**Hand-over after the visit: continuous sushi roll machine**

The customer equips central kitchens that supply supermarkets and convenience shops. They want a floor-standing machine that takes boxes of seasoned rice and reels of nori and delivers finished, cut rolls. Staff lay the fillings by hand as the food goes past. They will take about 30 machines a year.

What they need:

- 4,000 large rolls an hour in all, about 50 mm across and 180 mm long, with two recipes running at the same time.
- At least 2 m of open working length for each recipe, with filling trays within reach.
- Working height adjustable from 800 to 900 mm, to match their packing benches.
- Rice arrives in their own boxes, 660 × 390 × 200 mm and holding 20 kg. Nobody may lift a box above 800 mm.
- Nori comes on reels with 76 mm cores.
- The bay is 7 m long and 1.5 m wide, with 2.5 m of headroom for everything, moving parts included.
- The upper floor allows 1,100 kg for the whole machine.
- Supply is three-phase 200 V from a 20 A socket, 2.1 kW at most. There is no compressed air.

It works in vinegar, starch and water. Kitchen staff, not fitters, strip and wash it every evening with simple hand tools. Rice must not build up on belts or blades during a shift; food-grade alcohol is at hand. Guards must keep hands off moving parts to the distances in ISO 13857.

This is a premium product. Output and easy cleaning sell it, and price comes after them.

Our shop does sheet metal, welding and general machining. There is no money for moulds or casting patterns at this volume, and final assembly has only a small crew, so as much as possible must be built and checked on the bench.

## Design

**Two lanes, with the dry side in the middle**

I start with speed. 4,000 rolls of 180 mm are 720 m of roll an hour. In one lane that is 12 m/min, too quick for laying fillings by hand, and it allows only one recipe. Two lanes at 6 m/min give 2,000 rolls an hour each. Rolling each one separately in a mat would leave 1.8 s a roll for loading, closing and ejecting. I make an endless roll and cut it instead.

The lanes lie 800 mm apart. Between them stands a closed cabinet, 530 mm wide, with the roller and knife drives inside. The drums that loosen the rice, the rollers and the sheet knives project outward from its two side walls, so staff can strip them from the aisle. Drives on the outside would put motors between people and food. Further along, the middle carries a table 960 mm high for filling trays.

**Getting rice up without lifting it**

The box slides in with its floor at 700 mm. A chain lift raises it 780 mm and tips it through 135° into one hopper that serves both lanes. A hopper for each lane would need a second lift, and a cylinder would need air or a hydraulic pack.

Tipping needs no motor of its own: two rollers on the cradle run into hooked cams near the top. The start of the tip sets the motor. Box and cradle weigh about 90 N m about the pivot, and the cam's lever there is 120 mm × sin 17° = 35 mm. That is 2,560 N, plus 490 N of dead weight: about 3,050 N. The worm gear gives 72 N m on a 22.9 mm sprocket radius, or 3,140 N. It is enough on paper, with only 3% in hand. Friction could eat the 90 N between them, so the worm gear must go up a size on the same motor, for a few more kilos. The cradle's 20 mm bar takes half the pull at each end: 1,525 N × 37 mm gives about 74 N/mm² where it is bored for its screw, which is easy for stainless steel that yields at about 190. The cam rollers' M8 studs are the weak point: 1,280 N × 13 mm would bend a bare stud to about 330 N/mm², so each relies on the spacer tube clamped round it. They must become M10: 330 × 0.8³ is about 170 N/mm², but the cam slots get wider.

The hopper's rim is at 1,620 mm, above the loader's view, so two convex mirrors show the rice. Below it, two belts carry rice outward, each under a turning rake. Each belt runs on a cassette that slides out sideways for washing.

**A sheet of rice that isn't crushed**

One pair of rollers would have to squeeze loose rice to final thickness in a single bite. I use three pairs, with gaps of 24, 15 and 9 mm. The gears set them: module 1.5 with 56, 50 and 46 teeth puts the 60 mm rollers 84, 75 and 69 mm apart. Nobody can set a gap wrongly, but nobody can adjust one either. Flutes and ring grooves bring the average sheet to about 10.6 mm. At 155 mm wide that is about 1,650 mm² of the roll's 2,160 mm², which leaves about 510 for nori and filling.

Rollers are turned from polyethylene and slide off square shafts. At 360 a year a mould is out of the question. The cheeks beside them are routed polyethylene, and they must not locate the shafts: over 490 mm and 28 K, plastic outgrows steel by 490 × 28 × 0.000164 = 2.25 mm. So every shaft runs in a ball bearing in the 12 mm steel wall and a bush in a steel outer plate. Each cheek is fixed at one stud, grows along slots at the others, and clears the shafts by that amount. All bearing seats in a wall are milled in one set-up, because they fix both gear mesh and rice gap.

Each roller pair has a 60 W gearmotor rated at 16 N m, or about 530 N at the roller's surface. What sticky rice really asks must be tested.

**Closing the roll while it moves**

A fixed forming shoe would drag on damp nori. I let the belt do the wrapping. It is elastic polyurethane, 175 mm wide. Beyond a flat strip 4 mm wide at the middle each half has 85.5 mm, and half a turn round the roll takes π × 25.5 = 80 mm, so each edge reaches just past the top. Upright rollers raise the edges. One plastic folder lays the first edge over and lets it rise; a second laps the other side, and a wheel presses the joint. I estimate 4% stretch at the belt's edges against the 6% it allows. The fitted tension comes on top, and must be worked out to stay within the other 2%. Another roll size needs another belt, guides and folders.

The topping and rolling belts each have a 90 W gearmotor giving 17 N m, about 560 N of pull at the pulley. Some 5 kg of food sliding on the bed needs about 20 N before belt tension and bending. Sponge rollers wipe the return runs with alcohol.

**Cutting without stopping**

A guillotine must travel with the roll or stop it. A rotary blade makes one turn per cut, every 1.8 s, and rests clear between cuts. At 600 rpm it crosses the roll in under a quarter turn, 25 ms, while the roll advances 2.5 mm at most. A 200 W servo with a 5:1 gear gives 2.9 N m, and 8.6 N m at peak. The curved edge slices and presses the roll onto the passage floor, and a slit felt wets both faces of the blade. The blade is hardened 420 steel, cut by laser and ground.

**Making thirty a year**

Vinegar rules out painted mild steel, so frames are 40 × 40 × 2 mm tube in 304, and most panels are 1.5 to 3 mm sheet, cut by laser and bent. Thin walls keep the floor load down. Where a bolt clamps a tube, a welded sleeve keeps the walls from being squeezed in. Rice-side chutes and the hopper are PTFE-coated after welding, so their joints must be finished first. Small round parts are turned or sawn from tube. Motors, chains, belts, bearings, sensors, castors and feet are bought.

Rice-side drivers sit in a low box on the near side. Conveyor drivers sit in two boxes under the end of the topping conveyor, and the blade amplifiers in the cutter, so three power trunks leave the cabinet for a drained duct instead of eight motor leads. Cables pass most walls in sealing grommets, and dip behind the low box's port.

The lift's mast, with its shaft and gearmotor, is bolted to the cabinet first; carriage, cradle and chains are fitted there. The crew builds each drive wall on the bench with shafts, gears and motors, then bolts it on. Hopper, conveyors and cutter follow as units. Stands are docked in line, each conveyor arrives with its belt joined, the rolling ones with their folders on, and the forming bridges and covers go on last. For washing, the hopper lifts 130 mm and comes forward, the belts slacken to be washed in place, and rollers slide off. One nut on each outer cheek needs a spanner on purpose, and the blade guard lids and discharge tunnels have screws that need a key.

**Check against the brief**

None of the changes called for in this text is in the model that follows yet; all but the torque cap hold up its release.

- Output and length: 2,000 rolls an hour in each of two lanes, 180 mm long. Met by blade speed and by belt speed, which can reach 40 rpm × π × 61 mm = 7.7 m/min against 6; rice flow to be tested. It takes roughly a tonne of rice an hour, a box every 70 s or so, and the lift runs only while its button is held. One person is tied to loading.
- Roll size: 54 × 50 mm. Met.
- Open working length: about 2.4 m a lane against 2 m. Met. The tray table begins about 265 mm in from the aisle edge, within reach.
- Working height: 850 mm, ±50 mm on the feet. Met.
- Box: loaded at 700 mm, or 750 mm with the feet at their highest, against 800 mm, met. Lifting 20 kg: only 3% in hand and weak cam roller studs as drawn; to be tested with the bigger worm gear and M10 studs.
- Nori cores: 74 mm hubs for 76 mm cores. Met.
- Bay: 6.36 m long as drawn, with 640 mm left. The longer discharge tunnel takes 130 of them, and the other 510 let the lift's curtain move out far enough for a stop within about 0.25 s at 2 m/s; the length stays open until that is measured. 1.12 m wide at the belts and about 1.3 m over the mirrors, which leaves 100 mm a side to move them out; the tipping box sweeps to about 2.22 m with the feet screwed right out. Height met against 2.5 m, and width against 1.5 m as drawn.
- Mass: specified at 830 kg, though my tally of pieces comes nearer 940. That leaves 160 kg under the 1,100 kg limit for rice, filling trays and the guards called for below. Not shown until I have added those up, before release; the first machine gets weighed.
- Supply: 200 V, specified at 2.1 kW. To be tested: the motors' ratings add up to 14 × 60 + 4 × 90 + 2 × 200 + 370 = 1,970 W at the shafts, so with losses the limit holds only while they don't all run at full load. The PLC must cap the drivers' torque to stay under 2.1 kW; the test then shows whether that still moves the rice. The current in each phase must still be added up against the socket's 20 A. No air: met.
- Washing: a 13 mm spanner and three hexagon keys. Met for the daily strip; taking a conveyor belt right off is a fitter's job.
- Vinegar and water: frames and sheet-metal guards are stainless. The lift and belt chains and their sprockets are plain steel, the lift's bearing housings are painted cast iron, and the belt and lift motors have no stated sealing. This stays open: all must be specified for washdown.
- Sticking on belts and blades: to be tested over a shift.
- ISO 13857: missed in at least seven places. The rice sheet leaves through a slot 16 mm high, and the knife's link turns about 70 mm inside it, where the standard asks for 120 mm. The first forming cover is open at its upstream end, about 125 mm high, and an upright roller turns about 40 mm inside, ahead of the first folder at 90 mm. Both need a deeper guard before release. The forming covers' slots are 11 mm wide, which asks for 100 mm, but the press wheel turns about 55 mm below them; they must be 8 mm at most. Between the two covers a gap of about 37 mm, which asks for 850 mm, lies close above an upright roller; a lip on one cover must close it. The lift's loading side has only a light curtain, 60 mm from the cradle at rest but only 18 mm from its back corner as it swings, and the box tips above the 1,720 mm side guards; the lift moves only while its button is held, and its stopping distance is to be tested. A hand at 2 m/s crosses 18 mm in 0.01 s, so the curtain must move out by what the measured stopping time asks. The side guards must reach out with it, and a shelf level with the cradle must fill the gap, so that the box still slides in and nobody can stand behind the curtain. Guards and curtain must rise above the box's sweep, and the guards must reach forward past the tipped box, in clear sheet and with the mirrors moved outside them. The discharge tunnel's mouth is only 380 mm from the blade, so a swinging gate 268 mm from it trips the drives. At a hand speed of 1.6 m/s that leaves 0.17 s to stop, to be tested. The tunnel must reach 850 mm from the blade instead, which covers the whole belt and lengthens the line by about 130 mm. The hopper is open on top, and its rakes turn about 150 mm below the rim, and 95 mm below the notch in its back. They are slow, but not harmless at 16 N m. That needs a cover or grid before release.
- Price: not costed.

design.py (build123d, millimetres) builds the pieces and their assembly, and ends with product, the parts list, where each made piece names the folder of its shop programs. Part 1 of 8:

FILE: design.py
"""Two-lane continuous sushi roll line: rice lifter, rice supply, topping conveyor, rolling conveyor and cutter."""
import functools
import itertools
import math
from collections import defaultdict
from contextlib import contextmanager

from build123d import *


# X runs with the product from the rear of the lifter. Sizes across the line are those of the far lane.
LANES = {"near": -1, "far": 1}
LINE_L, BELT_Z, LANE_Y = 6360, 850, 400
BELT_T = 1
BED_Z = BELT_Z - BELT_T
TUBE, TUBE_WALL, TUBE_R = 40, 2, 4
SKIN, SHEET, THICK_SHEET = 1.5, 2, 3
CLEAR = {4: 4.5, 5: 5.5, 6: 6.6, 8: 9, 10: 11, 12: 13, 16: 18}
PITCH = {3: 0.5, 4: 0.7, 5: 0.8, 6: 1, 8: 1.25, 10: 1.5}
HEX_HEADS, WASHER_T = {5: 3.5, 6: 4, 8: 5.3, 10: 6.4}, 1.6  # heights to ISO 4017, and an M8 washer to ISO 7089
CLINCH, CLINCH_BODY, STANDOFF_D = {4: 5.4, 5: 6.4, 6: 8.7}, {4: (7.9, 2), 5: (8.7, 2), 6: (11, 4)}, 7.1  # self-clinching nuts: the hole in the sheet, and the body
SLEEVE_HOLE = 14.25  # a length of spacer tube is welded through a frame tube where a bolt clamps it
BOSS_HOLE, BOSS_D, BOSS_L = 10.2, 10, 18  # a blind M5 thread, welded flush into a tube

# Standard parts
SHAFT_D, STUB_D = 20, 15
BEARING_D, BEARING_W, BEARING_LIP = 32, 9, 26  # 6002
WALL_SEAT, SHAFT_SEAT = BEARING_D - 0.02, STUB_D + 0.012  # N7 and m5
SEAL_D, SEAL_W = 35, 7
CAP_D, CAP_T = 24, 4  # a sealing cap closes the outer pulley bearings
BUSH_D, BUSH_FLANGE, BUSH_LIP = 23, 30, 1.5
KEY_SEAT, KEY_PLAY = {5: 4.5, 6: 6.5}, 0.3  # DIN 6885: the seat's floor from the shaft's axis, by the key's width
PIN_D, PIN_L = 5, 40
SQUARE, SQUARE_PLAY, SQUARE_PILOT = 16, 0.2, 16.5  # rollers and claw drums slide onto four flats of their shaft
JOURNAL_D, JOURNAL_BUSH_D, JOURNAL_FLANGE, JOURNAL_LIP, JOURNAL_CONE = 15, 17, 23, 1, (4, 2)
CHAIN_PITCH, CHAIN_ROLLER, CHAIN_H, CHAIN_INNER, CHAIN_W, SPROCKET_TEETH = 9.525, 6.35, 8.2, 5.72, 13, 15  # 06B-1
SPROCKET_R = CHAIN_PITCH / 2 / math.sin(math.pi / SPROCKET_TEETH)
SPROCKET_T, SPROCKET_HUB, SPROCKET_SCREW = 5.3, 22, 12.5
SHORT_LINKS, LONG_LINKS, LIFT_LINKS = 44, 66, 280
MOTOR_SQ, MOTOR_BOLTS, GEARHEAD_L, MOTOR_L, MOTOR_LEAD = 80, 66.5, 46, 96, (46, -71)
BIG_SQ, BIG_BOLTS, BIG_GEARHEAD_L, BIG_L, BIG_LEAD = 90, 73.5, 60, 150, (52, -110)
SERVO_SQ, SERVO_PCD, SERVO_L = 60, 70, 180
SENSOR_D, SENSOR_L, SENSOR_GAP, HOME_GAP = 12, 70, 2, 1  # the smaller gap is for a target smaller than the sensor's face
SENSOR_LUG, TARGET_D = (32, 24, 5), 14
BUTTON_HOLE, GROMMET_HOLE, WIRE_HOLE = 22.3, 30, 14
# The bores of the sealing grommets, each of its cable's diameter
TWIN, TRIPLE, TRUNK, SINGLE = [(6, -4, 0), (6, 4, 0)], [(8, 0, 4), (4, -4, -5), (4, 4, -5)], [(12, -4, 0), (6, 7, 0)], [(4, 0, 0)]
THREE_WAY, FOUR_WAY, SIX_WAY = [(4, 0, v) for v in (-7, 0, 7)], [(4, u, v) for u in (-4, 4) for v in (-4, 4)], [(4, u, v) for u in (-4, 4) for v in (-7, 0, 7)]
FOOT_H, FOOT_STEM, MAST_STEM, CASTOR_STEM, WELD_NUT_H = 35, 180, 230, 165, 13  # each stem sets the line 50 higher or lower
CASTOR_BOLTS, CASTOR_PLATE_T, CASTOR_PAD, PAD_T = (80, 60), 5, (150, 100), 12
LUG_T, LUG_OUT = 4, 6  # mounting lugs of the electrical units
LEVER_L, LEVER_STUD, LEVER_HUB, LEVER_GRIP, KNURLED_NUT = 92, 40, (22, 22), (15, 22, 9), (30, 18)  # the lever's grip: width at the hub and at the end, and thickness

# Lifter
MAST_X, MAST_Y, MAST_Z = (500, 630), (400, 520), (180, 1712)
POST_T, POST_END_T = 4, 8
PIVOT_X, PIVOT_Z, LIFT_STROKE, TIP_ANGLE = 550, 900, 780, 135
REST_DROP, BAR_SOCKET, POST_SLOT, OVERRUN = 160, 15, 27, 4  # the slots let the buffers give by the overrun
ROD_X, ROD_Y = 525, 428
BLOCK_X, BLOCK_Y, BLOCK_Z = (508, 568), (408, 448), (-180, 20)  # heights from the pivot
BUFFER_T = 10.5
SHELF_Z = PIVOT_Z + BLOCK_Z[0] - BUSH_LIP - BUFFER_T
LIFT_X, LIFT_Z, LIFT_CHAIN_Y = 590, 370, 478
UNIT_BOLTS, UNIT_FLANGE_T, WORM_BOLTS, WORM_Y = 90, 12, (44, 150), 332
ANCHOR_T, ANCHOR_W, ANCHOR_H, ANCHOR_LINK, ANCHOR_BOLTS = 12, 48, 58, 47.5, 42
LINK_PIN, LINK_PLATE, LINK_INSIDE, LINK_W, LINK_FACE = 3.28, 1.2, 8.6, 27, 6.5  # the K2 attachment link of a 06B-1 chain
LINK_Z, LINK_HOLE, LINK_HOLES = LIFT_Z + ANCHOR_LINK * CHAIN_PITCH, 3.5, (2 * CHAIN_PITCH, CHAIN_PITCH)  # across the chain and along it
ANCHOR_X, ANCHOR_Z = LIFT_X - SPROCKET_R - LINK_FACE - ANCHOR_T / 2, PIVOT_Z - REST_DROP / 2
FORK_T, FORK_GAP, FORK_PLAY, FORK_W, FORK_TOP, IDLER_PIN = 20, 16, 0.4, 32, 53, 12
CAM_ARM, CAM_START, CAM_ROLLER, CAM_SLOT, CAM_T = 120, 17, 19, 20, 12
CAM_X = PIVOT_X + CAM_ARM * math.sin(math.radians(CAM_START))
CAM_Z = PIVOT_Z + LIFT_STROKE + CAM_ARM * math.cos(math.radians(CAM_START + TIP_ANGLE)) - (CAM_SLOT - CAM_ROLLER) / 2
CAM_BOLTS, SHORT_SPACER_L = [(582, 1605), (582, 1648), (606, 1626)], 6
CAM_COVER_X, CAM_COVER_Z, CAM_COVER_SCREWS = (630.5, 699), (1503, 1712), [(650, 1605), (665, 1552)]  # shuts the gap between post and hopper
CRADLE_Y, CRADLE_T, CRADLE_BACK, CRADLE_FRONT, CHUTE_H = 374, 6, -470, -44, 220
BOX_L, BOX_W, BOX_H, BOX_RIM, BOX_X = 390, 660, 200, 20, 300
RIM_RAIL_W, RIM_RAIL_T, RIM_RAIL_UP, RIM_KNOB_Y = 64, 8, 6, 322
BOX_GUIDE_X, BOX_GUIDE_T, BOX_PLAY, BOX_FLARE = (115, 470), 5, 4, (80, 30)  # centres the box's rim under the rails
GUARD_Y, GUARD_FLARE_Y, GUARD_Z, GUARD_FLANGE = 440, 525, (370, 1465, 1720), 35
GUARD_SCREWS_Y, GUARD_SCREWS_Z = 462, (430, 910, 1390)
GUARD_ARM_X, GUARD_ARM_Z, GUARD_ARM_T, GUARD_ARM_SCREWS = (45, MAST_X[0]), 1420, 12, (60, MAST_X[0] - 60)  # flat, to keep 48 from the cradle
CURTAIN_X, CURTAIN_Z, CURTAIN_SQ, CURTAIN_SCREWS_Z = 20, (400, 1680), 30, (450, 1400)  # watches the open loading side
STATION_AT, STATION = (450, 1090), (70, 170, 55)  # the lift is run and stopped from beside the far post
CURTAIN_SCREWS, CURTAIN_SET = [(CURTAIN_X, z) for z in CURTAIN_SCREWS_Z], 2  # the upper screw stands in a slot
DRIP_X, DRIP_Z, DRIP_TOP, DRIP_SCREWS = (60, 492), (362, 265), 405, [(110, 390), (390, 390)]
MAST_SHEET_Y, MAST_SHEET_Z, LINK_Y = 418, (600, 1500), 150
LIMIT_Y, LIMIT_Z = 432, (PIVOT_Z + BLOCK_Z[0] + 1, PIVOT_Z + LIFT_STROKE + BLOCK_Z[1] - 1)
MAST_FOOT, MAST_CASTOR, LAMP_AT, LAMP_EXIT = (565, 480), (540, 305), (540, 490), (503, 420)
COVER_SCREWS_X = (525, 605)
ARM_AT, ARM_D, ARM_L, ARM_LEAN, ARM_SPLAY, ARM_FOOT_T = (490, 1690), 16, 137, 53, 11, 6
ARM_BOLTS, ARM_FOOT, ARM_FOOT_AT = [(477, 1655), (503, 1655)], (64, 80), (496, 1680)
CLAMP_D, CLAMP_PITCH, CLAMP_END, CLAMP_NECK, CLAMP_SOCKET, STEM_L = 50, 24, 16, (20, 18), 30, 176  # the mirror's stem slides and turns in the clamp, and a lever locks it
MIRROR_D, MIRROR_TURN, MIRROR_OFF, MIRROR_UP, MIRROR_KNOB, MIRROR_BOSS = 335, 39, 30, 100, 195, 60
MIRROR_ALONG, MIRROR_LEVER_TURN = 375, 20  # from the post to the mirror's middle

# Supply cabinet
CAB_X, CAB_Y, CAB_Z = (635, 1375), 265, (235, 1295)
CAB_POST_X = (CAB_X[0] + TUBE / 2, CAB_X[1] - TUBE / 2)
CAB_RAIL_Z = (CAB_Z[0] + TUBE / 2, CAB_Z[1] - TUBE / 2)
DECK_Z = CAB_Z[1] + THICK_SHEET
WALL_Z, WALL_T, WALL_BOLTS_Z = 765, 12, (810, 1220)
SIDE_BOLTS_Z, SIDE_SCREWS_X, FRONT_SCREWS_Z = (355, 520), (740, 1160), (270, 600, 920, 1000, 1250)
FRONT_SEAM_Z, HATCH, HATCH_Z, HATCH_LAP, HATCH_SCREWS = 962, (380, 260), 490, 20, (400, 240)  # both hatches come off with the line standing
UPPER_HATCH, UPPER_HATCH_Z, UPPER_LAP, DRIP_EDGE = (430, 246), 1111, 25, 8  # the opening behind the upper hatch, and the deck's edge over it
FLOOR_DRAINS = [(720, 0), (1290, 0)]
CAB_LEG_L, CAB_CASTOR = 90, (1205, 170)  # with the conveyors drawn off, the feet screw in by 83 and set the module on its castors
DOCK_X, DOCK_Z, DOCK, DOCK_SCREWS_X = 1320, 783, (30, 5), (1335, 1360)  # two links fix the topping conveyor's stand to the drive walls
TRUNK_Y, TRUNK_Z, TRUNK_D, SIGNAL_PORT_Y = (-80, 0, 80), 680, 12, -40
PORT_X, PORT_Z, PORT_H, LIFT_PORT, BACK_PORT = (690, 1325), 355, 26, (720, 480), (60, 320)
PORT_HOOD, PORT_HOOD_Z, DRIP_LOOP = (650, 36, 20), 402, 55  # length, reach and fall; the cables dip by the loop before they rise

# Roller unit
SEAL_PLATE_T, CHEEK_T, OUTER_CHEEK_T, SHEET_W = 20, 25, 20, 155
HEAT_PLAY, STUD_HOLE = 2.25, 8.5  # over 490 mm and 28 K, polyethylene grows by this play more than the wall
SEAL_RING_D, SEAL_RING_L, SEAL_RING_SPIGOT = 42, 19.5, 2.5
WALL_Y = CAB_Y + WALL_T
CHEEK_Y = (WALL_Y + SEAL_PLATE_T, LANE_Y + (SHEET_W + 1) / 2)
GEAR_MODULE, GEAR_W, GEAR_HUB_D, GEAR_HUB_L, BACKLASH = 1.5, 12, 32, 14, 0.1
NIP_X, ROLLER_D, FLUTES, FLUTE_R, FLUTE_DEPTH = 1100, 60, 8, 8, 2.5
RINGS, RING_PITCH, RING_GROOVE = 8, 16, (1.5, 0.8)
STAGES = {"upper": (1095, 56), "middle": (1010, 50), "lower": (925, 46)}  # height and teeth: gaps of 24, 15 and 9
ROLLERS = {stage: [(NIP_X + k * GEAR_MODULE * teeth / 2, z) for k in (-1, 1)] for stage, (z, teeth) in STAGES.items()}
CLAW_R, CLAW_HUB, CLAW_CHAIN_Y, TROUGH_SLOPE = 45, 52, 256, 20
CLAW_D, CLAW_L, CLAW_OFF, CLAW_PITCH, CLAW_COUNT = 6, 80, 14.5, 25, 6
DOWNHILL = Vector(1, 0).rotate(Axis.Z, -TROUGH_SLOPE)
REAR_CLAW = Vector(880, 1235)
FRONT_CLAW = REAR_CLAW + DOWNHILL * (SHORT_LINKS - SPROCKET_TEETH) / 2 * CHAIN_PITCH
CLAWS = [(p.X, p.Y) for p in (REAR_CLAW, FRONT_CLAW)]
UNDER_CLAW = REAR_CLAW + DOWNHILL.rotate(Axis.Z, -90) * (CLAW_R + 5)
TROUGH = [Vector(704, 1296), UNDER_CLAW - DOWNHILL * 45, UNDER_CLAW + DOWNHILL * 190]
ROLLER_GUARD = [Vector(1178, 1295), Vector(1178, 1045), Vector(1308, 968), Vector(1308, 867), Vector(1348, 867)]  # the sheet, 12 thick at its ribs, leaves under a lip 16 above the belt
REAR_GUARD_X = 1007
CHEEK = [(695, 1297), (695, 1262), (800, 1180), (930, 1128), (995, 1110), (995, 895), (1060, 854), (1318, 854), (1318, 976), (1190, 1052), (1190, 1297)]
CHEEK_PLATE_AT, CHEEK_PLATE, CHEEK_PLATE_TOE = (1112, 1000), (250, 270, 95), 10  # its lower front corner covers the slot of the knife
CHEEK_PLATE_T, CHEEK_BAR_W = 5, 40
SPILL_LIP, SPILL_LIP_SCREWS, SPILL_LIP_Z = (365, 5, 13), 240, 1284  # length, reach and rise: it closes the slot between outer cheek and hopper
GUARD_GRIP_AT, GUARD_GRIP = (440, 1170), (46, 70, 26)  # the roller guard is drawn off its studs by it
INCH_BUTTONS = [(1225, 1248), (1310, 1208)]  # they inch the rollers back and forward
SPACER_D, SPACER_WALL, STUD_L = 14, 2.5, 260
CRANK_AT, CRANK_THROW, CRANK_D, CRANK_W, LINK_L, LINK_T = (1255, 920), 12.5, 50, 40, 76, 10
SHAFT_SPACER_PLAY = 1  # room for a rake's drums to grow in warm rice
WRIST_Z, WRIST_D, CARRIER_W, CARRIER_T, CARRIER_Z = 895, 8, 48, 8, 875
CARRIER_PLAY, CARRIER_RODS, ROD_IN, LUG_ASIDE = 0.3, CARRIER_W + CARRIER_T, (24.5, 18), 10  # the carrier runs between the cheeks, and its rods in their slots
WRIST_X = CRANK_AT[0] + CRANK_THROW - math.sqrt(LINK_L**2 - (CRANK_AT[1] - WRIST_Z) ** 2)
CARRIER_X = WRIST_X - 10
KNIFE_W, KNIFE_L, KNIFE_T, KNIFE_BEVEL, KNIFE_SCREWS, KNIFE_SET = 62, 154, 1.5, 12, (-11, 50), 1.5
GUIDE_D, GUIDE_SPIGOT, GUIDE_CONE = 22, 10, (5, 3)
RICE_GUIDES = [(NIP_X - 24, 1052.5), (NIP_X + 24, 1052.5), (NIP_X - 20, 967.5), (NIP_X + 20, 967.5), (NIP_X - 16, 880)]  # the last is the anvil
CARRIER_END = CARRIER_X - WRIST_X + CRANK_AT[0] - math.sqrt((LINK_L + CRANK_THROW) ** 2 - (CRANK_AT[1] - WRIST_Z) ** 2)
KNIFE_REACH = round(CARRIER_END - RICE_GUIDES[-1][0] - GUIDE_D / 2, 1)  # at dead centre the edge meets the anvil
WALL_SHAFTS = [*CLAWS, *(p for pair in ROLLERS.values() for p in pair), CRANK_AT]
WALL_MOTORS = [CLAWS[1], *(pair[0] for pair in ROLLERS.values()), CRANK_AT]
KNIFE_SENSOR, LEVEL_SENSOR, NORI_SENSOR, CHEEK_SENSOR, SENSOR_HOLE = (1158, CARRIER_Z), (NIP_X, 1160), (860, 800), (1195, 970), 14.5
KNIFE_SENSOR_Y = CHEEK_Y[0] + CHEEK_T - ROD_IN[0] - HOME_GAP
PILLAR_L, MOTOR_PLATE_T, PILLARS = 32, 8, [(975, 1110), (975, 900), (1230, 1200), (1285, 1010)]
MOTOR_Y = CAB_Y - PILLAR_L - MOTOR_PLATE_T
SHOULDER_Y, STUB_L, LONG_KEY, SHORT_KEY = CAB_Y + BEARING_W, 84, 70, 22
REEL_AT, REEL_D, REEL_DISC_T, REEL_HUB_D, REEL_W, REEL_PCD = (860, 745), 350, 3, 74, 196, 58
FELT_T, FELT_FITTED = 5, 4  # the reel's brake
REEL_BORE, SPIDER = 42, (296, 36)  # a steel bar stiffens the outer disc
BIN_X, BIN_Z, BIN, HANGER_L, HANGER_TOP, HANGER_FOOT, HANGER_WINDOW = 1220, 612, (170, 216, 175), 160, 845, 60, (84, 140)  # takes the rice that drops at the belt's tail

# Feed unit, hopper, front box and control panels
HOPPER_X, HOPPER_Y, HOPPER_Z = (700, 1085), (505, 550), (1480, 1620)
FEED_X, FEED_WALL_T = sum(HOPPER_X) / 2, 8
FEED_W = HOPPER_X[1] - HOPPER_X[0] - 2 * FEED_WALL_T
FEED_Y, FEED_Z, FEED_TAIL_Y, FEED_BED_Y, FEED_SCREWS_Y = 300, 1345, 34, (68, 266), 180
RAKE_Z = FEED_Z + GEAR_MODULE * STAGES["upper"][1]
FEED_DRUMS, FEED_AXLE_D = (FEED_W - SHEET_W) / 2 - 0.5, 16
# Each feed belt runs on a cassette, which slides out at the hopper's end; there the belt slips off over a side plate
CASSETTE_X, CASSETTE_T, CASSETTE_R, FEED_BARS_Y, FEED_LOCK = (722, 1060.5), 5, 29, (100, 235), (200, 1322)
CASSETTE_W = CASSETTE_X[1] - CASSETTE_X[0] - 2 * CASSETTE_T
FEED_DRUM_L, FEED_BELT_W = CASSETTE_W - 3.5, 322
LEDGE, FEED_GUIDE, SKIRT, SKIRT_Z, RIDGE = (19, 5), (14, 12), (34, 3), 1377, (37, 27)  # width and thickness
SCRAPER, SCRAPER_AT, SCRAPER_SLOPE = (24, 3), 3, 30  # its edge meets the belt so many degrees before the drum's lowest line, and sheds into the trough
DOG_X, DOG_D, DOG_SLOT, DOG_PLAY = (1066, 1075.5), 30, (8, 7), 0.2  # the drum's tongue slides into the slot of the motor's stub
FEED_GEAR_X, FEED_STUB_END, FEED_PLATE_T, FEED_PLATE_W, FEED_PILLARS, RAKE_NOTCH_D = 1088, 1160.5, 6, 148, (120, 66), 90
INDEX_X, INDEX_SCREW_L = FEED_GEAR_X + GEAR_W + GEAR_HUB_L / 2, 30  # the drive stops with this screw's head at a sensor, and its slot level
INDEX_Y = FEED_Y - (KEY_SEAT[5] + 5 + INDEX_SCREW_L + HEX_HEADS[5] + HOME_GAP)
HOPPER_KNOB_Z, GRIP_Z, GRIP = 1400, 1305, (190, 28, 60)  # length, reach, height
HOPPER_LIFT = 130  # raised by this, the hopper passes under the mirrors and forward over the front box and the panels
SPLASH_Y, SPLASH_Z = 440, (1632, 1735, 1800)
CHUTE_NOTCH = (CRADLE_Y + CRADLE_T + 6, 1565)  # the tipped cradle's chute reaches through the hopper's back
FRONT_BOX_X, FRONT_BOX_Y, FRONT_BOX_TOP, FRONT_BOX_SCREWS = (HOPPER_X[1], 1224), 502, 1600, [(1150, -180), (1150, 180)]
HOOD_FLANGE, HOOD_FOAM_W, HOOD_SCREWS_X, HOOD_SCREWS_Y = 32, 25, 1104, (-450, -150, 150, 450)
HOOD_GRIP_AT = (346, 1335)  # the hood is lifted by two grips
FEED_PORT, SENSOR_PORT, HOPPER_SENSOR_Z = (1194, 0), (1150, 0), 1494
PANEL_AT, PANEL = (1350, 135), (246, 232, 90)  # length, height, depth
PANEL_POSTS_X, PANEL_PORT_X, PANEL_POST_Y = (1250, 1318), 1284, 172
SCREEN, SCREEN_UP, BUTTONS_DOWN, BUTTON_PITCH = (150, 115), 35, 70, 65
LID_FLANGE, LID_SCREW = 24, 9
GASKET_W, GASKET_T, LID_GAP, FOAM_T, FOAM_FITTED = 12, 6, 4, 3, 2  # a lid or hatch squeezes its foam by a third

# Electrical box
EBOX_AT, EBOX = (1005, 362.5), (736, 395, 258)
EBOX_CASTORS, MAIN_SWITCH, MAINS_GLAND = [(720, -485), (1335, -485)], (-385, 510), (-385, 425)
PLUG_AT, PLUG_D = (1600, -60), 42
DRIVER = (40, 130, 90)
UPPER_ROW, LOWER_ROW, DRIVER_PITCH = 455, 255, 56
UNITS = {"Inverter": ((68, 130, 120), [(683, LOWER_ROW)]), "PLC": ((110, 90, 85), [(790, LOWER_ROW)]), "Power supply": ((50, 125, 115), [(950, LOWER_ROW)]),
         "Safety relay": ((23, 100, 115), [(1022, LOWER_ROW), (994, LOWER_ROW)]), "Contactor": ((45, 80, 85), [(1064, LOWER_ROW), (1114, LOWER_ROW)]),
         "Fuse block": ((100, 80, 70), [(1193, LOWER_ROW)]), "Line filter": ((45, 120, 70), [(1272, LOWER_ROW)]), "Breaker": ((54, 96, 70), [(1328, LOWER_ROW)]),
         "Motor driver": (DRIVER, [(686 + k * DRIVER_PITCH, UPPER_ROW) for k in range(12)])}
BOARD_AT, BOARD, BOARD_T, BOARD_HOLES, BOARD_MIDDLE_HOLES, BOARD_LIFT = (886, LOWER_ROW), (64, 150), 1.6, (52, 138), 26, 10
BOARD_TERMINALS = {"near stop": (-25, 42), "far stop": (-25, 14), "lift stop": (-25, -14), "cutter stops": (-25, -42),
                   "covers": (25, -42), "near cheek": (25, -14), "far cheek": (25, 14), "hopper": (25, 42), "relay": (0, 67), "supply": (0, -67)}
FAN_AT, OUTLET_AT = (1150, -444), (-334, 488)  # air comes in through the floor, and leaves high in the mast's end
VENT_HOLE, VENT_SQ, VENT_SCREWS, VENT_H = 88, 120, 105, 40
EARTH_STUDS, LUG_L = {"box": (1270, -480, 167), "drivers": (3740, 255, 331), "cutter": (5830, 40, 313)}, 20

# Conveyors
RAIL_T, RAIL_H, BED_W, BELT_W, BED_FLANGE = 5, 45, 220, 200, 34
RAIL_Y = (LANE_Y - BED_W / 2 - RAIL_T, LANE_Y + BED_W / 2 + RAIL_T)
PULLEY_D, IDLER_D, AXLE_D, SPONGE_D = 60, 30, 12, 40
PULLEY_Z, TAIL_Z, BOLT_Z = BED_Z - PULLEY_D / 2, BED_Z - IDLER_D / 2, BED_Z - TUBE / 2
SKIRT_BACK, SNUB_Z, SNUB_PITCH, LUG = 140, 788, 35, (20, 16)
LAGGING_T, CROWN = 3, 0.5
NIP_BAR, NIP_GAP = 16, 5  # a bar fills the nip where the return run meets a snub roller
TAKE_UP, TAKE_UP_LUG, TAKE_UP_DOWN = 15, (22, 18, 6), 31  # two eye bolts pull the take-up roller down; slipped off, they let it rise by the unit's slack
EYE_D, EYE_BORE, EYE_T, EYE_L, EYE_OUT = 18, 8, 9, 80, 9  # DIN 444 M8
KEEPER_W = 24  # the topping belt's tail and the nori guide slide out with their keeper
SPONGE_SET, SPONGE_SQUEEZE, CHAIN_SET, FEED_SET = 4, 1.5, 2, 3  # what the slots give each way
HOUSING_D, HOUSING_PCD, HOUSING_T, HOUSING_L = 60, 50, 5, 13
MOTOR_BACK, CHAIN_Y, MOUNT_Y, MOUNT_X, MOUNT_DROP = 55, 247, 227, (-106, 34), 80  # x from the pulley's axis
CHAIN_WINDOW, CHAIN_WINDOW_AT, CHAIN_COVER, CHAIN_COVER_SCREWS = (82, 60), (-27, 794), (98, 96), 80
MOTOR_PAN, MOTOR_PAN_Y, MOTOR_PAN_DROP = (MOUNT_X[1] - MOUNT_X[0] + 2 * SHEET, 140), (65, 255), 90
TRAY, TRAY_DROP, TRAY_SCREWS, TANK_D, TANK_L, TANK_Y = (90, 40), 10, 56, 76, 270, 465
SLIM_TANK_D, SLIM_NECK, PANEL_NUT_H = 48, (30, 14), 6  # the topping conveyor's pump takes a bottle on its neck
TANK_COLLAR_T, TANK_SCREWS_DOWN, TANK_SCREWS_TURN, PAD_W, TRAY_DRAIN, TRAY_PORT = 20, 12, 60, 36, (28, -80), (30, -55)
PUMP_HEAD, PUMP_NECK_L, PUMP_LEAD_UP = (26, 22), 32, 17
TOPPING = dict(name="Topping", tail=1085, head=3765, beds=2, links=SHORT_LINKS, skirt=755, take_up=(3495, 735), slack=45, snubs=(-SNUB_PITCH, SNUB_PITCH), sponge=2590, bolts=(1520, 2190, 2860, 3530), ribs=(1200, 1565, 2235, 2905, 3575), legs=(1450, 3605), top=(1430, 3625), duct=(1440, 3620))
ROLLING = dict(name="Rolling", tail=3822, head=5586, beds=1, links=LONG_LINKS, skirt=648, take_up=(5300, 705), slack=80, snubs=(120,), sponge=4180, bolts=(3950, 4700, 5290), ribs=(3920, 4420, 4730, 4985, 5260), legs=(4030, 5350), top=(3850, 5476), duct=(3880, 5660))
HEAD_SKIRT = [(5395, 768), (5455, 768), (5470, 690), (5505, ROLLING["skirt"])]  # the outer rail, from the take-up to the head
TAKE_UP_COVER = [(5190, 842), (5445, 842), (5445, 812), (5385, 790), (5325, 685), (5280, 685), (5190, 790)]  # over the outer slot and eye bolt
COVER_LEVERS, COVER_SPACER_L = {5310: 208, 5425: 184}, 17  # each lever's x, and the way it points
DRAWER_AT, DRAWER, DRAWER_PLAY, DRAWER_FRONT, DRAWER_KNOB_Z = (5552, 690), TRAY, 1, (104, 84), 668  # catches the crumbs under the head pulley
DRAWER_FRONT_UP, DRAWER_RESTS = 5, (-28, 28)  # the rests carry its inner end
RIB_H, MOUNT_TOP = 26, {"Topping": 857, "Rolling": BED_Z - SHEET}  # a cap closes the first mount, the centre tray the second
NORI_GUIDE, SIDE_BOARD_X, SIDE_BOARD_W = (1055, 790), (1400, 3600), 35
SIDE_BOARD_FIXED, SIDE_BOARD_PLAY = TOPPING["bolts"][1], 6  # the board is fixed at one screw, and grows in slots under the others' washers
FRAME_Y = RAIL_Y[0] - TUBE / 2
FOOT_TUBE_Z, FOOT_TUBE_L, FOOT_Y, LOW_RAIL_Z, MID_POST_X, STRAP_T = 180, 900, 425, 290, 2470, 4
DUCT, DRAIN_D, DRAIN_PITCH = (100, 40), 10, 400  # drains
TABLE_X, TABLE_Z, TABLE_FLANGE, TABLE_POSTS_X, TABLE_SCREW_IN = (1400, 1905, 2920, 3795), 960, 35, (1645, 2655, 3160, 3470), 80
DRIVER_BOX_AT, DRIVER_BOX, DRIVER_BOX_BOLTS, DRIVER_BOX_PORT = (207, 422), (156, 186, 160), 110, (185, 120)
BOX_DRIVERS_Y = (160, 210)
BOX_VENT = (57, 60)  # in each end: down from its middle, and out from the back

# Forming
ROLL_R, BELT_KEEL, WRAP_W = 25, 2, 175  # the closed belt holds 2160 mm2: 1650 of rice, and 510 of nori and filling
FOLDER_X, FOLDER_L, FOLDER_T, FOLDER_W, FOLD_RUN = (4500, 4850), 240, 10, 54, 198
FOLDER_EDGE = [(0, 30.5), (194, 6), (218, -12), (FOLDER_L, -12)]  # from its nose, and from the lane's middle
FOLD_AT = [x - FOLDER_L / 2 for x in FOLDER_X]
# x and angle of each edge of the belt. The first lays its side over and rises again; the second laps it and passes under the press wheel
FOLDS = ([(3840, 0), (4335, 90), (FOLD_AT[0], 90), (FOLD_AT[0] + FOLD_RUN, 180), (FOLD_AT[0] + FOLDER_L, 180), (4820, 90), (5140, 90), (5575, 0)],
         [(3840, 0), (4050, 0), (4545, 90), (FOLD_AT[1], 90), (FOLD_AT[1] + FOLD_RUN, 180), (5030, 180), (5575, 0)])
FOLD_Y = BELT_KEEL + ROLL_R + BELT_T + 0.2
BRIDGE_X, BRIDGE_L, BRIDGE_TOP, BRIDGE_FOOT = (4455, 5020), 280, 975, 812
UPRIGHT_D, UPRIGHT_L, UPRIGHT_X, UPRIGHT_SET = 40, 95, 105, 3
UPRIGHTS = ([(-1, 1), (1, -1)], [(-1, 1), (1, -1), (1, 1)])  # of each bridge's four corners, those where the belt's edge stands up
PRESS_D, PRESS_W, PRESS_SET = 100, 44, 3
PRESS_Z = BELT_Z + 2 * ROLL_R + BELT_T + 0.2 + PRESS_D / 2
FOLD_GUIDE, FOLD_GUIDE_R, FOLD_GUIDE_SCREWS = (190, 20, 2 * ROLL_R + 2.5), 8, 140  # belt, guides and folders are changed for another size of roll
FOLD_GUIDES = [(FOLDER_X[0], 1), (4760, 1), (FOLDER_X[1], -1)]  # x and side
CENTRE_X, CENTRE_SCREWS_X = (3808, 4414, 5020, 5620), (3900, 4375, 4575, 4775, 5045, 5245, 5445)
COVERS = {"First": dict(x=4575, length=566, top=1000, columns=8, switch=4770), "Second": dict(x=5245, length=734, top=1055, columns=11, switch=5215)}
COVER_Y, COVER_WALL_Y, COVER_WALL_SCREWS, HINGE_OUT, HINGE_DOWN = 525, 283, 200, 20, 12
COVER_RESTS, BUMPER_IN, BUMPER_DOWN, BUMPER_HOLE = (100, 230), 25, 36, 8
PIVOT_WASHER_T, PIVOT_WASHER_FITTED = 1.5, 1.3  # a squeezed washer on each side of each ear holds a cover where it is let go
PIVOT_SHOULDER = SHEET + 2 * PIVOT_WASHER_FITTED
COVER_OPEN = math.degrees(2 * math.atan(HINGE_OUT / HINGE_DOWN))
SLOT, SLOT_PITCH = (42, 11), (62, 17)
SWITCH, SWITCH_SEAT, SWITCH_GAP, SWITCH_SCREWS, SWITCH_Y, TAB_W = (36, 26, 13), 8.5, 3, 26, 498, 40  # at each cover's free edge

# Cutter
CUTTER_X, CUTTER_Y, CUTTER_Z = (5670, 5938), 330, (310, 910)
CUTTER_LEG_X, CUTTER_LEG_Z, CUTTER_BOLTS_X, DOOR_SCREWS_Z = 5918, 160, (5720, 5860), (350, 610, 800)
CUTTER_SET = 4  # slots in the floor set the funnels clear of the wrapping belts
BLADE_AT, BLADE_X, BLADE_T, BLADE_R, BLADE_BEVEL = (280, 860), 5639, 2, 168, 8  # the tip runs 14 beyond the far wall of the roll's passage
EDGE_CENTRE, EDGE_R, BLADE_BACK = (25, 185), 214, 24  # the edge slices at about 30 degrees, and presses the roll onto the passage's floor
BLADE_BORE, BLADE_PILOT_L, BLADE_DOWEL, BLADE_DOWEL_AT = 12, 1.5, (5, 10), (15, 0)
SPINDLE_HOUSING_D, SPINDLE_HOUSING_L, BLADE_FLANGE = 86, 32, (44, 8)
BLADE_GUARD_Y, BLADE_GUARD_Z, BLADE_GUARD_T, BLADE_ROOM, BLADE_LID_T = (90, 500), (660, 1060), 40, 22, 5
BLADE_GUARD_CORNERS = (45, 10, 150, 100)  # inner and outer foot, outer and inner shoulder
BRACKET_TOP, BRACKET_FOOT, BRACKET_KNOBS = 840, 14, [(478, 712), (478, 788)]  # carries the guard where it overhangs the cabinet
WING, WING_Z = (200, 30), (495, 655)  # the cabinet's side reaches back over the rolling conveyor's drive
BLADE_GUARD_BOLTS, BLADE_LID_SCREWS = [(102, 890), (108, 700), (205, 686)], [(478, 930), (478, 682), (160, 1010)]
ROLL_HOLE, ROLL_HOLE_Z, POCKET_DRAIN = 66, 876, (8, 20)  # the hole's floor lies under the belts
FUNNEL_D, FUNNEL_L, FUNNEL_MOUTH, FUNNEL_THROAT = 74, 10, 71, 60
BLADE_SENSOR, HOSE_D, HOSE_X = (200, 860), 7, 5661
WIPER_R, WIPER_W, WIPER_SLIT, WIPER_SQUEEZE, WIPER_FEED_R = (72, 186), 20, 1, 1, 95  # under the axis, the blade runs through a slit felt, which wets both faces
WIPER_FOOT_R, WIPER_MOUTH = BLADE_R + 3, (4, 2.5)  # the slit ends beyond the blade's tip, and is flared at both sides
LID_SENSOR, TARGET_HEAD = (150, 715), (18, 5)
BOTTLE_AT, BOTTLE_BASE, BOTTLE_SCREWS, BOTTLE, BOTTLE_CAP = (5612, 140), (120, 90), 104, (84, 79), (36, 14)  # behind the cabinet, with room above to fill it
CUTTER_UNITS = {"Servo amplifier": ((45, 150, 135), [(-130, 500), (130, 500)]), "Motor driver": (DRIVER, [(-230, 500), (230, 500)]), "Remote IO": ((110, 90, 60), [(0, 560)])}
CUTTER_PORTS = {"Thick trunk grommet": (2, 345), "Thick triple grommet": (-36, 345), "Six-way grommet": (0, 400), "Four-way grommet": (0, 445)}
TOWER_AT, STOP_AT, START_AT, PAUSE_AT = (5720, 70), (5815, 132), (5815, 222), (5880, 222)
OUT_W, OUT_BELT_W, OUT_RAIL_H, OUT_TAIL, OUT_DRIVE, OUT_DRUM_D, OUT_SNUB_X, OUT_BOLTS_X = 86, 80, 30, 5690, (5725, 745), 46, 5775, (5815, 5895)
OUT_NOSE = LINE_L - IDLER_D / 2 - BELT_T
OUT_SNUB = (OUT_SNUB_X, TAIL_Z - IDLER_D - BELT_T)
OUT_Y, OUT_BLOCK_Z = LANE_Y - OUT_W / 2 - RAIL_T, 830
TUNNEL_ENDS, TUNNEL_TOP, TUNNEL_KNOBS, TUNNEL_NOTCH = (CUTTER_X[0] + 1, 6019), 920, 260, (27, 17)  # it closes up to the blade guard
TUNNEL_X, TUNNEL_L = sum(TUNNEL_ENDS) / 2, TUNNEL_ENDS[1] - TUNNEL_ENDS[0]
# A gate hangs in each tunnel. A roll passes through its arch; a hand swings it off its sensor, 268 before the blade
GATE_X, GATE_Z, GATE_ROD, GATE_HEM, GATE_ARCH, GATE_ARCH_Z, GATE_SWING = 5908, 911, (8, 95), 853, 60, 874, 89
GATE_PIVOT, FLAG, FLAG_Z, FLAG_WINDOW = (5, 2.5), 16, 865, 20

X, Y, Z = Vector(1, 0, 0), Vector(0, 1, 0), Vector(0, 0, 1)
ABOVE, BELOW = (Align.CENTER, Align.CENTER, Align.MIN), (Align.CENTER, Align.CENTER, Align.MAX)
STAINLESS, TURNING_STAINLESS, BLADE_STEEL, ACETAL = "stainless steel 304", "stainless steel 303", "stainless steel 420", "acetal (POM)"
STEEL_LOOK, NON_STICK, WHITE = "stainless steel 304", "#e2e9e6 paint", "white plastic"


# ---------------------------------------------------------------- The list of pieces

PIECES, MAKERS = {}, {}


def made(name, material=STAINLESS, finish=STEEL_LOOK, **words):
    """Enters a piece that the shop makes."""
    def enter(maker):
        PIECES[name] = {"folder": maker.__name__.removeprefix("make_"), "material": material, "finish": finish, **words}
        MAKERS[name] = functools.cache(maker)
        return MAKERS[name]
    return enter


def bought(name, sold_as, material, finish, grams, **words):
    """Enters a part that is bought."""
    def enter(maker):
        PIECES[name] = {"bought": sold_as, "material": material, "finish": finish, "grams": grams, **words}
        MAKERS[name] = functools.cache(maker)
        return MAKERS[name]
    return enter


def thread(male, d, pitch, start, end):
    return {"male": male, "d": d, "pitch": pitch, "from": list(start), "to": list(end)}


# ---------------------------------------------------------------- Places, patterns and features

def at(x, y, z, axis=Z, ref=None):
    """A place whose own z is axis and whose own x is ref."""
    return Plane((x, y, z), x_dir=ref or (Y if abs(axis.X) > 0.9 else X), z_dir=axis).location


def side(x, y, z):
    """For what is sketched as seen from the side of the line."""
    return at(x, y, z, -Y, X)


def across(x, y, z, s=1):
    """For what is sketched as seen from the end of the line; s = -1 turns it for the near lane."""
    return at(x, y, z, X * s, Y * s)


def datum(u, v):
    """A sketch plane in the line's coordinates, with the piece's origin at u, v."""
    return Plane(origin=(-u, -v, 0))


def mid(pair):
    return (pair[0] + pair[-1]) / 2


def span(pair):
    return pair[-1] - pair[0]


def corners(u, v, du, dv=None):
    return [(u + i * du / 2, v + j * (dv or du) / 2) for i in (-1, 1) for j in (-1, 1)]


def both(points):
    return [(s * y, z) for s in LANES.values() for y, z in points]


def circle_of(count, pcd, first=0, u=0, v=0):
    return [(u + pcd / 2 * math.cos(a), v + pcd / 2 * math.sin(a)) for a in (math.radians(first + 360 * k / count) for k in range(count))]


def heading_of(a, b):
    return math.degrees(math.atan2(b[1] - a[1], b[0] - a[0]))


def chain_span(links):
    return (links - SPROCKET_TEETH) / 2 * CHAIN_PITCH


def beside(p, q, share):
    """Where a spacer tube touches the right-hand face of a sheet that runs from p to q."""
    spot = p + (q - p) * share + (q - p).normalized().rotate(Axis.Z, -90) * (SPACER_D + SKIN) / 2
    return spot.X, spot.Y


STUDS = [beside(*TROUGH[:2], 0.6), beside(*TROUGH[1:], 0.55), beside(*ROLLER_GUARD[:2], 0.4), beside(*ROLLER_GUARD[1:3], 0.3), (REAR_GUARD_X + (SPACER_D + SKIN) / 2, 960)]
FIXED_STUD = STUDS[3]


def outline(points, r=0):
    """In a sketch: a polygon with rounded corners."""
    shape = Polygon(*points, align=None, mode=Mode.PRIVATE).face()
    add(shape.fillet_2d(r, shape.vertices()) if r else shape)


def field(us, vs, r=0, mode=Mode.ADD):
    """In a sketch: a rectangle between two pairs of coordinates."""
    with Locations((mid(us), mid(vs))):
        RectangleRounded(span(us), span(vs), r, mode=mode) if r else Rectangle(span(us), span(vs), mode=mode)


def holes(d, points):
    """In a sketch: round holes."""
    with Locations(*points):
        Circle(d / 2, mode=Mode.SUBTRACT)


def slots(d, travel, points, rotation=0, mode=Mode.SUBTRACT):
    """In a sketch: holes in which a screw moves by travel each way."""
    with Locations(*points):
        SlotCenterToCenter(2 * travel, d, rotation=rotation, mode=mode)


def pierce(d, length, axis, points):
    """In a part: round holes of that length along axis, centred on the points."""
    with Locations(*[at(*p, axis) for p in points]):
        Cylinder(d / 2, length, mode=Mode.SUBTRACT)


def tapped(d, depth, axis, points, ref=None):
    """In a part: blind threads in a face that looks along axis, drilled three pitches deeper."""
    with Locations(*[at(*p, axis, ref) for p in points]):
        Cylinder(d / 2, depth, align=BELOW, mode=Mode.SUBTRACT)
        Cylinder(round(d - PITCH[d] + 0.01, 1) / 2, depth + 3 * PITCH[d], align=BELOW, mode=Mode.SUBTRACT)


def key_seat(width, length, z):
    """In a part: a DIN 6885 seat on the +x side of a shaft."""
    with BuildSketch(Plane.YZ.offset(KEY_SEAT[width])) as seat:
        with Locations((0, z)):
            SlotOverall(length, width, rotation=90)
    extrude(seat.sketch, amount=width, mode=Mode.SUBTRACT)


def keyed_bore(d, width, length):
    """In a part: a bore with its DIN 6885 keyway toward +x."""
    Cylinder(d / 2, length, mode=Mode.SUBTRACT)
    Box(KEY_SEAT[width] + width + KEY_PLAY, width, length, align=(Align.MIN, Align.CENTER, Align.CENTER), mode=Mode.SUBTRACT)


def square_flats(start, end):
    """In a part: four flats on a 20 mm shaft."""
    with BuildSketch(Plane.XY.offset(start)) as waste:
        Rectangle(2 * SHAFT_D, 2 * SHAFT_D)
        Rectangle(SQUARE, SQUARE, mode=Mode.SUBTRACT)
    extrude(waste.sketch, amount=end - start, mode=Mode.SUBTRACT)


def square_bore(length, x=0):
    """In a part: the pilot hole is broached to slide on the flats."""
    with Locations((x, 0)):
        Box(SQUARE + SQUARE_PLAY, SQUARE + SQUARE_PLAY, length + 2, mode=Mode.SUBTRACT)


def half_section(points):
    """The sketch of a round piece from (radius, z) points."""
    with BuildSketch(Plane.XZ) as section:
        Polygon(*points, align=None)
    return section.sketch


def stepped(start, steps, bore=0, edge=0.5):
    """The sketch of a round piece from (diameter, length) steps, with a lead-in on every outer corner."""
    points, z, sizes = [(bore / 2, start)], start, [0, *(d for d, _ in steps), 0]
    for k, (d, length) in enumerate(steps):
        points += [(d / 2 - edge, z), (d / 2, z + edge)] if d > sizes[k] + 2 * edge else [(d / 2, z)]
        z += length
        points += [(d / 2, z - edge), (d / 2 - edge, z)] if d > sizes[k + 2] + 2 * edge else [(d / 2, z)]
    return half_section([*points, (bore / 2, z)])


def bent(t, points, plane=Plane.XY):
    """The section of a bent sheet whose middle runs through the points. The inside radius is one thickness."""
    points = [Vector(p) for p in points]
    ways = [(q - p).normalized() for p, q in zip(points, points[1:])]
    with BuildSketch(plane) as section:
        with BuildLine():
            ends = []
            for off in (t / 2, -t / 2):
                here = first = points[0] + Z.cross(ways[0]) * off
                for corner, a, b in zip(points[1:], ways, ways[1:]):
                    hand, back = math.copysign(1, a.cross(b).Z), 1.5 * t * math.tan(math.radians(a.get_angle(b)) / 2)
                    start, end = corner - a * back + Z.cross(a) * off, corner + b * back + Z.cross(b) * off
                    Line(here, start)
                    RadiusArc(start, end, -hand * (1.5 * t - hand * off))
                    here = end
                ends.append((first, Line(here, points[-1] + Z.cross(ways[-1]) * off) @ 1))
            Line(ends[0][0], ends[1][0])
            Line(ends[0][1], ends[1][1])
        make_face()
    return section.sketch


def channel(t, width, depth, plane=Plane.XY):
    """The section of a U by its outside sizes, with its back on the first axis."""
    return bent(t, [((t - width) / 2, depth), ((t - width) / 2, t / 2), ((width - t) / 2, t / 2), ((width - t) / 2, depth)], plane)


def free_run(a, b):
    """Heading and ends of the straight run from wheel a to wheel b, each (u, v, radius); a wheel outside the loop has a negative radius."""
    gap = Vector(b[:2]) - Vector(a[:2])
    heading = math.atan2(gap.Y, gap.X) + math.asin((a[2] - b[2]) / gap.length)
    return heading, *(Vector(u + r * math.sin(heading), v - r * math.cos(heading)) for u, v, r in (a, b))


def belt_faces(wheels, out):
    return [(u, v, r + out - BELT_T * (r < 0)) for u, v, r in wheels]


def belt_loop(wheels, origin):
    """The section of an endless belt that runs anticlockwise over the wheels."""
    with BuildSketch(datum(*origin)) as loop:
        for out, mode in ((BELT_T, Mode.ADD), (0, Mode.SUBTRACT)):
            rims = belt_faces(wheels, out)
            runs = [free_run(a, b) for a, b in zip(rims, rims[1:] + rims[:1])]
            with BuildLine():
                for (_, start, end), (_, leave, _) in zip(runs, runs[1:] + runs[:1]):
                    Line(start, end)
                    TangentArc(end, leave, tangent=end - start)
            make_face(mode=mode)
    return loop.sketch


def snubs(unit):
    """The rollers outside the loop, which lead the return run down to the take-up roller."""
    return [(unit["take_up"][0] + off, SNUB_Z) for off in unit["snubs"]]


def nip_bars(unit):
    """Ahead of the last snub roller, and under the first where there are two."""
    (first, z), (last, _), off = snubs(unit)[0], snubs(unit)[-1], (IDLER_D + NIP_BAR) / 2 + NIP_GAP
    return [(last + off, z), (first + NIP_GAP, z - off)][:len(unit["snubs"])]


def belt_wheels(unit):
    below = [(*unit["take_up"], IDLER_D / 2), *((x, z, -IDLER_D / 2) for x, z in snubs(unit))]
    return [(unit["head"], PULLEY_Z, PULLEY_D / 2), (unit["tail"], TAIL_Z, IDLER_D / 2), *sorted(below)]


def sponge_z(unit):
    """The alcohol roller presses on the return run from below."""
    heading, start, _ = free_run(*belt_faces(belt_wheels(unit), BELT_T)[1:3])
    return start.Y + (unit["sponge"] - start.X) * math.tan(heading) - SPONGE_D / 2 / math.cos(heading) + SPONGE_SQUEEZE


def motor_at(unit):
    return unit["head"] - MOTOR_BACK, PULLEY_Z - math.sqrt(chain_span(unit["links"]) ** 2 - MOTOR_BACK**2)


def mount_posts(unit):
    low = motor_at(unit)[1] - 64
    return [(unit["head"] + x, z) for x, z in ((-88, BED_Z - 13), (-88, low), (14, low))]


def tray_screws(unit):
    return [(unit["sponge"] + k * TRAY_SCREWS / 2, sponge_z(unit) - TRAY_DROP - 10) for k in (-1, 1)]

def pan_screws(k):
    """On the side k of the motor's pan: x from the pan's middle, y, and z from the motor's axis."""
    return [(k * MOTOR_PAN[0] / 2, MOTOR_PAN_Y[1] - 10, z) for z in (-60, 30)]


def lug_holes(size, u, v):
    return [(u, v + k * (size[1] / 2 + LUG_OUT)) for k in (-1, 1)]


def lid_screws(size):
    """Where a lid's screws bear, in the coordinates of its box."""
    length, height, depth = size
    return [(i * (length / 2 - 30), j * (height / 2 + SHEET), depth - LID_SCREW) for j in (-1, 1) for i in ((-1, 0, 1) if length > 400 else (-1, 1))]


# ---------------------------------------------------------------- Bought parts

SCREW_KINDS = {"Cap screw": "ISO4762", "Button screw": "ISO7380", "Hex bolt": "ISO4017", "Set screw": "ISO4026"}
NUTS = {4: (7, 3.2), 5: (8, 4.7), 6: (10, 5.2), 8: (13, 6.8), 10: (16, 8.4), 16: (24, 8)}


@functools.cache
def make_screw(kind, d, length):
    head, socket = {4: 7, 5: 8.5, 6: 10, 8: 13, 10: 16, 3: 5.5}[d], {3: 2.5, 4: 3, 5: 4, 6: 5, 8: 6, 10: 8}[d]
    with BuildPart() as screw:
        revolve(half_section([(0, 0), (0, -length), (d / 2 - 0.5, -length), (d / 2, 0.5 - length), (d / 2, 0)]), Axis.Z)
        if kind == "Hex bolt":
            with BuildSketch():
                RegularPolygon(NUTS[d][0] / 2, 6, major_radius=False)
            extrude(amount=HEX_HEADS[d])
        else:
            top = {"Cap screw": d, "Button screw": 0.55 * d, "Set screw": 0}[kind]
            if kind == "Cap screw":
                Cylinder(head / 2, top, align=ABOVE)
            elif kind == "Button screw":
                rim = {4: 3.8, 5: 4.75, 6: 5.25, 8: 7}[d]
                revolve(half_section([(0, 0), (rim, 0), (rim, 0.4), (0.8 * rim, 0.65 * top), (0.45 * rim, top), (0, top)]), Axis.Z)
            with BuildSketch(Plane.XY.offset(top)):
                RegularPolygon((socket if kind == "Cap screw" else 0.55 * d) / 2, 6, major_radius=False)
            extrude(amount=-0.35 * d, mode=Mode.SUBTRACT)
    return screw.part


def hexagon_nut(d, flats, height):
    with BuildPart() as nut:
        with BuildSketch():
            RegularPolygon(flats / 2, 6, major_radius=False)
            Circle(d / 2, mode=Mode.SUBTRACT)
        extrude(amount=height)
    return nut.part


@functools.cache
def make_nut(d):
    return hexagon_nut(d, *NUTS[d])


def ring(outside, inside, height):
    with BuildPart() as piece:
        with BuildSketch():
            Circle(outside / 2)
            Circle(inside / 2, mode=Mode.SUBTRACT)
        extrude(amount=height)
    return piece.part


@bought("Weld nut", "hexagon weld nut DIN 929 M16, stainless", STAINLESS, STEEL_LOOK, 28, threads=[thread(False, 16, 2, (0, 0, 0), (0, 0, WELD_NUT_H))])
def make_weld_nut():
    return hexagon_nut(16, 24, WELD_NUT_H)


@bought("Small weld nut", "hexagon weld nut DIN 929 M8, stainless", STAINLESS, STEEL_LOOK, 5, threads=[thread(False, 8, 1.25, (0, 0, 0), (0, 0, 6.5))])
def make_small_weld_nut():
    return hexagon_nut(8, 14, 6.5)


def clinch_nut(d):
    """The hardened grade, which is made for stainless sheet."""
    with BuildPart() as nut:
        revolve(stepped(-0.9, [(CLINCH[d], 0.9), CLINCH_BODY[d]], d, 0.1), Axis.Z)
    return nut.part


@bought("M4 clinch nut", "CLINCH M4", STAINLESS, STEEL_LOOK, 0.6)
def make_m4_clinch_nut():
    return clinch_nut(4)


@bought("M5 clinch nut", "CLINCH M5", STAINLESS, STEEL_LOOK, 0.7)
def make_m5_clinch_nut():
    return clinch_nut(5)


@bought("M6 clinch nut", "CLINCH M6", STAINLESS, STEEL_LOOK, 2.3)
def make_m6_clinch_nut():
    return clinch_nut(6)


@bought("Lock nut", "ISO7040 M5", STAINLESS, STEEL_LOOK, 1.5)
def make_lock_nut():
    with BuildPart() as nut:
        add(make_nut(5))
        revolve(stepped(NUTS[5][1] - 1, [(7.5, 2.5)], 5), Axis.Z)
    return nut.part


@bought("Sensor nut", "lock nut M12 x 1, 17 across flats, as sold with the sensor", STAINLESS, STEEL_LOOK, 4, threads=[thread(False, SENSOR_D, 1, (0, 0, 0), (0, 0, 4))])
def make_sensor_nut():
    return hexagon_nut(SENSOR_D, 17, 4)


@bought("Thumb screw", "knurled thumb screw M5 x 16, with collar, head 20 x 11.5, DIN 464", STAINLESS, STEEL_LOOK, 16, threads=[thread(True, 5, 0.8, (0, 0, 0), (0, 0, -16))])
def make_thumb_screw():
    with BuildPart() as screw:
        revolve(stepped(-16, [(5, 16), (10, 7.5), (20, 4)]), Axis.Z)
    return screw.part


@bought("Washer", "ISO7089 M8", STAINLESS, STEEL_LOOK, 2)
def make_washer():
    return ring(16, 8.4, WASHER_T)


@bought("Lock washer", "serrated lock washer DIN 6798 A 6.4, stainless", STAINLESS, STEEL_LOOK, 0.3)
def make_lock_washer():
    return ring(11, 6.4, 0.7)


@bought("Large washer", "large washer 8.4 x 30 x 2, stainless", STAINLESS, STEEL_LOOK, 10)
def make_large_washer():
    return ring(30, 8.4, 2)


@bought("End washer", "large washer 6.6 x 22 x 2, stainless", STAINLESS, STEEL_LOOK, 5)
def make_end_washer():
    return ring(22, CLEAR[6], 2)


@bought("Friction washer", f"felt washer 20 x 30 x {FELT_T}", "felt", "grey felt", 1)
def make_friction_washer():
    return ring(BUSH_FLANGE, SHAFT_D + 0.4, FELT_T)


@bought("Stud", f"ROD M8x{STUD_L}", STAINLESS, STEEL_LOOK, 80)
def make_stud():
    with BuildPart() as stud:
        Cylinder(4, STUD_L, align=BELOW)
    return stud.part


BEARING = "deep groove ball bearing 6002-2RS, 15 x 32 x 9, stainless, two lip seals, food-grade grease"


@bought("Bearing outer ring", BEARING, BLADE_STEEL, "bright steel", 21)
def make_bearing_outer_ring():
    with BuildPart() as outer:
        revolve(stepped(0, [(BEARING_D, BEARING_W)], 20.5, 0.3), Axis.Z)
    return outer.part


@bought("Bearing inner ring", BEARING, BLADE_STEEL, "bright steel", 10)
def make_bearing_inner_ring():
    return ring(20.4, STUB_D, BEARING_W)


@bought("Bearing cap", f"sealing cap {CAP_D} x {CAP_T}, food-grade nbr", "rubber", "black rubber", 2)
def make_bearing_cap():
    with BuildPart() as cap:
        revolve(stepped(0, [(CAP_D, CAP_T)]), Axis.Z)
        pierce(CAP_D - 3, CAP_T + 1, Z, [(0, 0, 0)])
    return cap.part


@bought("Shaft seal", "rotary shaft seal 20 x 35 x 7, type A, nbr", "rubber", "black rubber", 10)
def make_shaft_seal():
    r, out = SHAFT_D / 2, SEAL_D / 2
    with BuildPart() as seal:
        revolve(half_section([(out - 0.5, 0), (out, 0.7), (out, 6.3), (out - 0.5, SEAL_W), (out - 2, SEAL_W), (out - 2, 2), (r + 2.2, 2), (r + 2.2, 6.6), (r + 1.6, 6.6), (r, 5), (r + 1.4, 2), (r + 1.5, 0)]), Axis.Z)
    return seal.part


def flanged_bush(length, bore=SHAFT_D, d=BUSH_D, flange=BUSH_FLANGE, lip=BUSH_LIP):
    r, out = bore / 2 + 0.03, d / 2
    with BuildPart() as bush:
        revolve(half_section([(r, lip), (r, lip - length), (out - 0.6, lip - length), (out, lip - length + 1), (out, 0), (flange / 2, 0), (flange / 2, lip)]), Axis.Z)
    return bush.part


@bought("Long bush", "flanged plain bush 20 x 23 x 21.5, flange 30, plastic", "PA6", "dark grey plastic", 4)
def make_long_bush():
    return flanged_bush(21.5)


@bought("Short bush", "flanged plain bush 20 x 23 x 7.5, flange 30, plastic", "PA6", "dark grey plastic", 2)
def make_short_bush():
    return flanged_bush(7.5)


@bought("Cheek bush", "flanged plain bush 15 x 17 x 9, flange 23, plastic", "PA6", "dark grey plastic", 1)
def make_cheek_bush():
    return flanged_bush(9, JOURNAL_D, JOURNAL_BUSH_D, JOURNAL_FLANGE, JOURNAL_LIP)


def parallel_key(width, length):
    with BuildPart() as key:
        with BuildSketch(Plane.YZ):
            SlotOverall(length, width, rotation=90)
        extrude(amount=width)
    return key.part


@bought("Long key", f"parallel key DIN6885 A 5 x 5 x {LONG_KEY}", "steel C45", "bright steel", 13)
def make_long_key():
    return parallel_key(5, LONG_KEY)


@bought("Short key", f"parallel key DIN6885 A 5 x 5 x {SHORT_KEY}", "steel C45", "bright steel", 4)
def make_short_key():
    return parallel_key(5, SHORT_KEY)


@bought("Lift key", f"parallel key DIN6885 A 6 x 6 x {SHORT_KEY}", "steel C45", "bright steel", 6)
def make_lift_key():
    return parallel_key(6, SHORT_KEY)


@bought("Worm wheel key", f"parallel key DIN6885 A 6 x 6 x {LONG_KEY}", "steel C45", "bright steel", 19)
def make_worm_wheel_key():
    return parallel_key(6, LONG_KEY)


@bought("Spring pin", "slotted spring pin ISO 8752 5 x 40, heavy duty, stainless", "stainless spring steel 301", STEEL_LOOK, 4)
def make_spring_pin():
    with BuildPart() as pin:
        revolve(stepped(-PIN_L / 2, [(PIN_D, PIN_L)], PIN_D - 2), Axis.Z)
        Box(0.6, PIN_D, PIN_L, align=(Align.CENTER, Align.MAX, Align.CENTER), mode=Mode.SUBTRACT)
    return pin.part


@bought("Attachment link", "connecting link 06B-1 with K2 attachments on both sides", "steel", "grey steel", 9)
def make_attachment_link():
    """The chain runs along x; the lugs lie toward +y."""
    lug = (LINK_W - LINK_INSIDE) / 2
    with BuildPart() as link:
        for k in (-1, 1):
            with Locations((0, (LINK_FACE - CHAIN_H / 2) / 2, k * (LINK_INSIDE + LINK_PLATE) / 2)):
                Box(CHAIN_PITCH + CHAIN_H, LINK_FACE + CHAIN_H / 2, LINK_PLATE)
            with Locations((0, LINK_FACE - LINK_PLATE / 2, k * (LINK_W - lug) / 2)):
                Box(CHAIN_PITCH + CHAIN_H, LINK_PLATE, lug)
            with Locations((k * CHAIN_PITCH / 2, 0)):
                Cylinder(LINK_PIN / 2, CHAIN_W)
        pierce(LINK_HOLE, 3 * LINK_PLATE, Y, [(along, LINK_FACE, aside) for aside, along in corners(0, 0, *LINK_HOLES)])
    return link.part


@bought("Eye bolt", f"eye bolt DIN 444 LB M8 x {EYE_L}, stainless", STAINLESS, STEEL_LOOK, 38, threads=[thread(True, 8, 1.25, (0, 0, -14), (0, 0, -EYE_L))])
def make_eye_bolt():
    with BuildPart() as bolt:
        Cylinder(4, EYE_L, align=BELOW)
        with Locations(at(0, 0, 0, Y)):
            Cylinder(EYE_D / 2, EYE_T)
        pierce(EYE_BORE, EYE_T, Y, [(0, 0, 0)])
    return bolt.part


@bought("Claw", f"grooved pin {CLAW_D} x {CLAW_L}, knurled in the middle, stainless", STAINLESS, STEEL_LOOK, 17)
def make_claw():
    with BuildPart() as claw:
        revolve(stepped(-CLAW_L / 2, [(CLAW_D, CLAW_L)], edge=1.5), Axis.Z)
    return claw.part


@bought("Idler pin", f"ISO2338 {IDLER_PIN}x{FORK_W}", "bearing steel 100Cr6", "bright steel", 20)
def make_idler_pin():
    with BuildPart() as pin:
        revolve(stepped(0, [(IDLER_PIN, FORK_W)], edge=1), Axis.Z)
    return pin.part
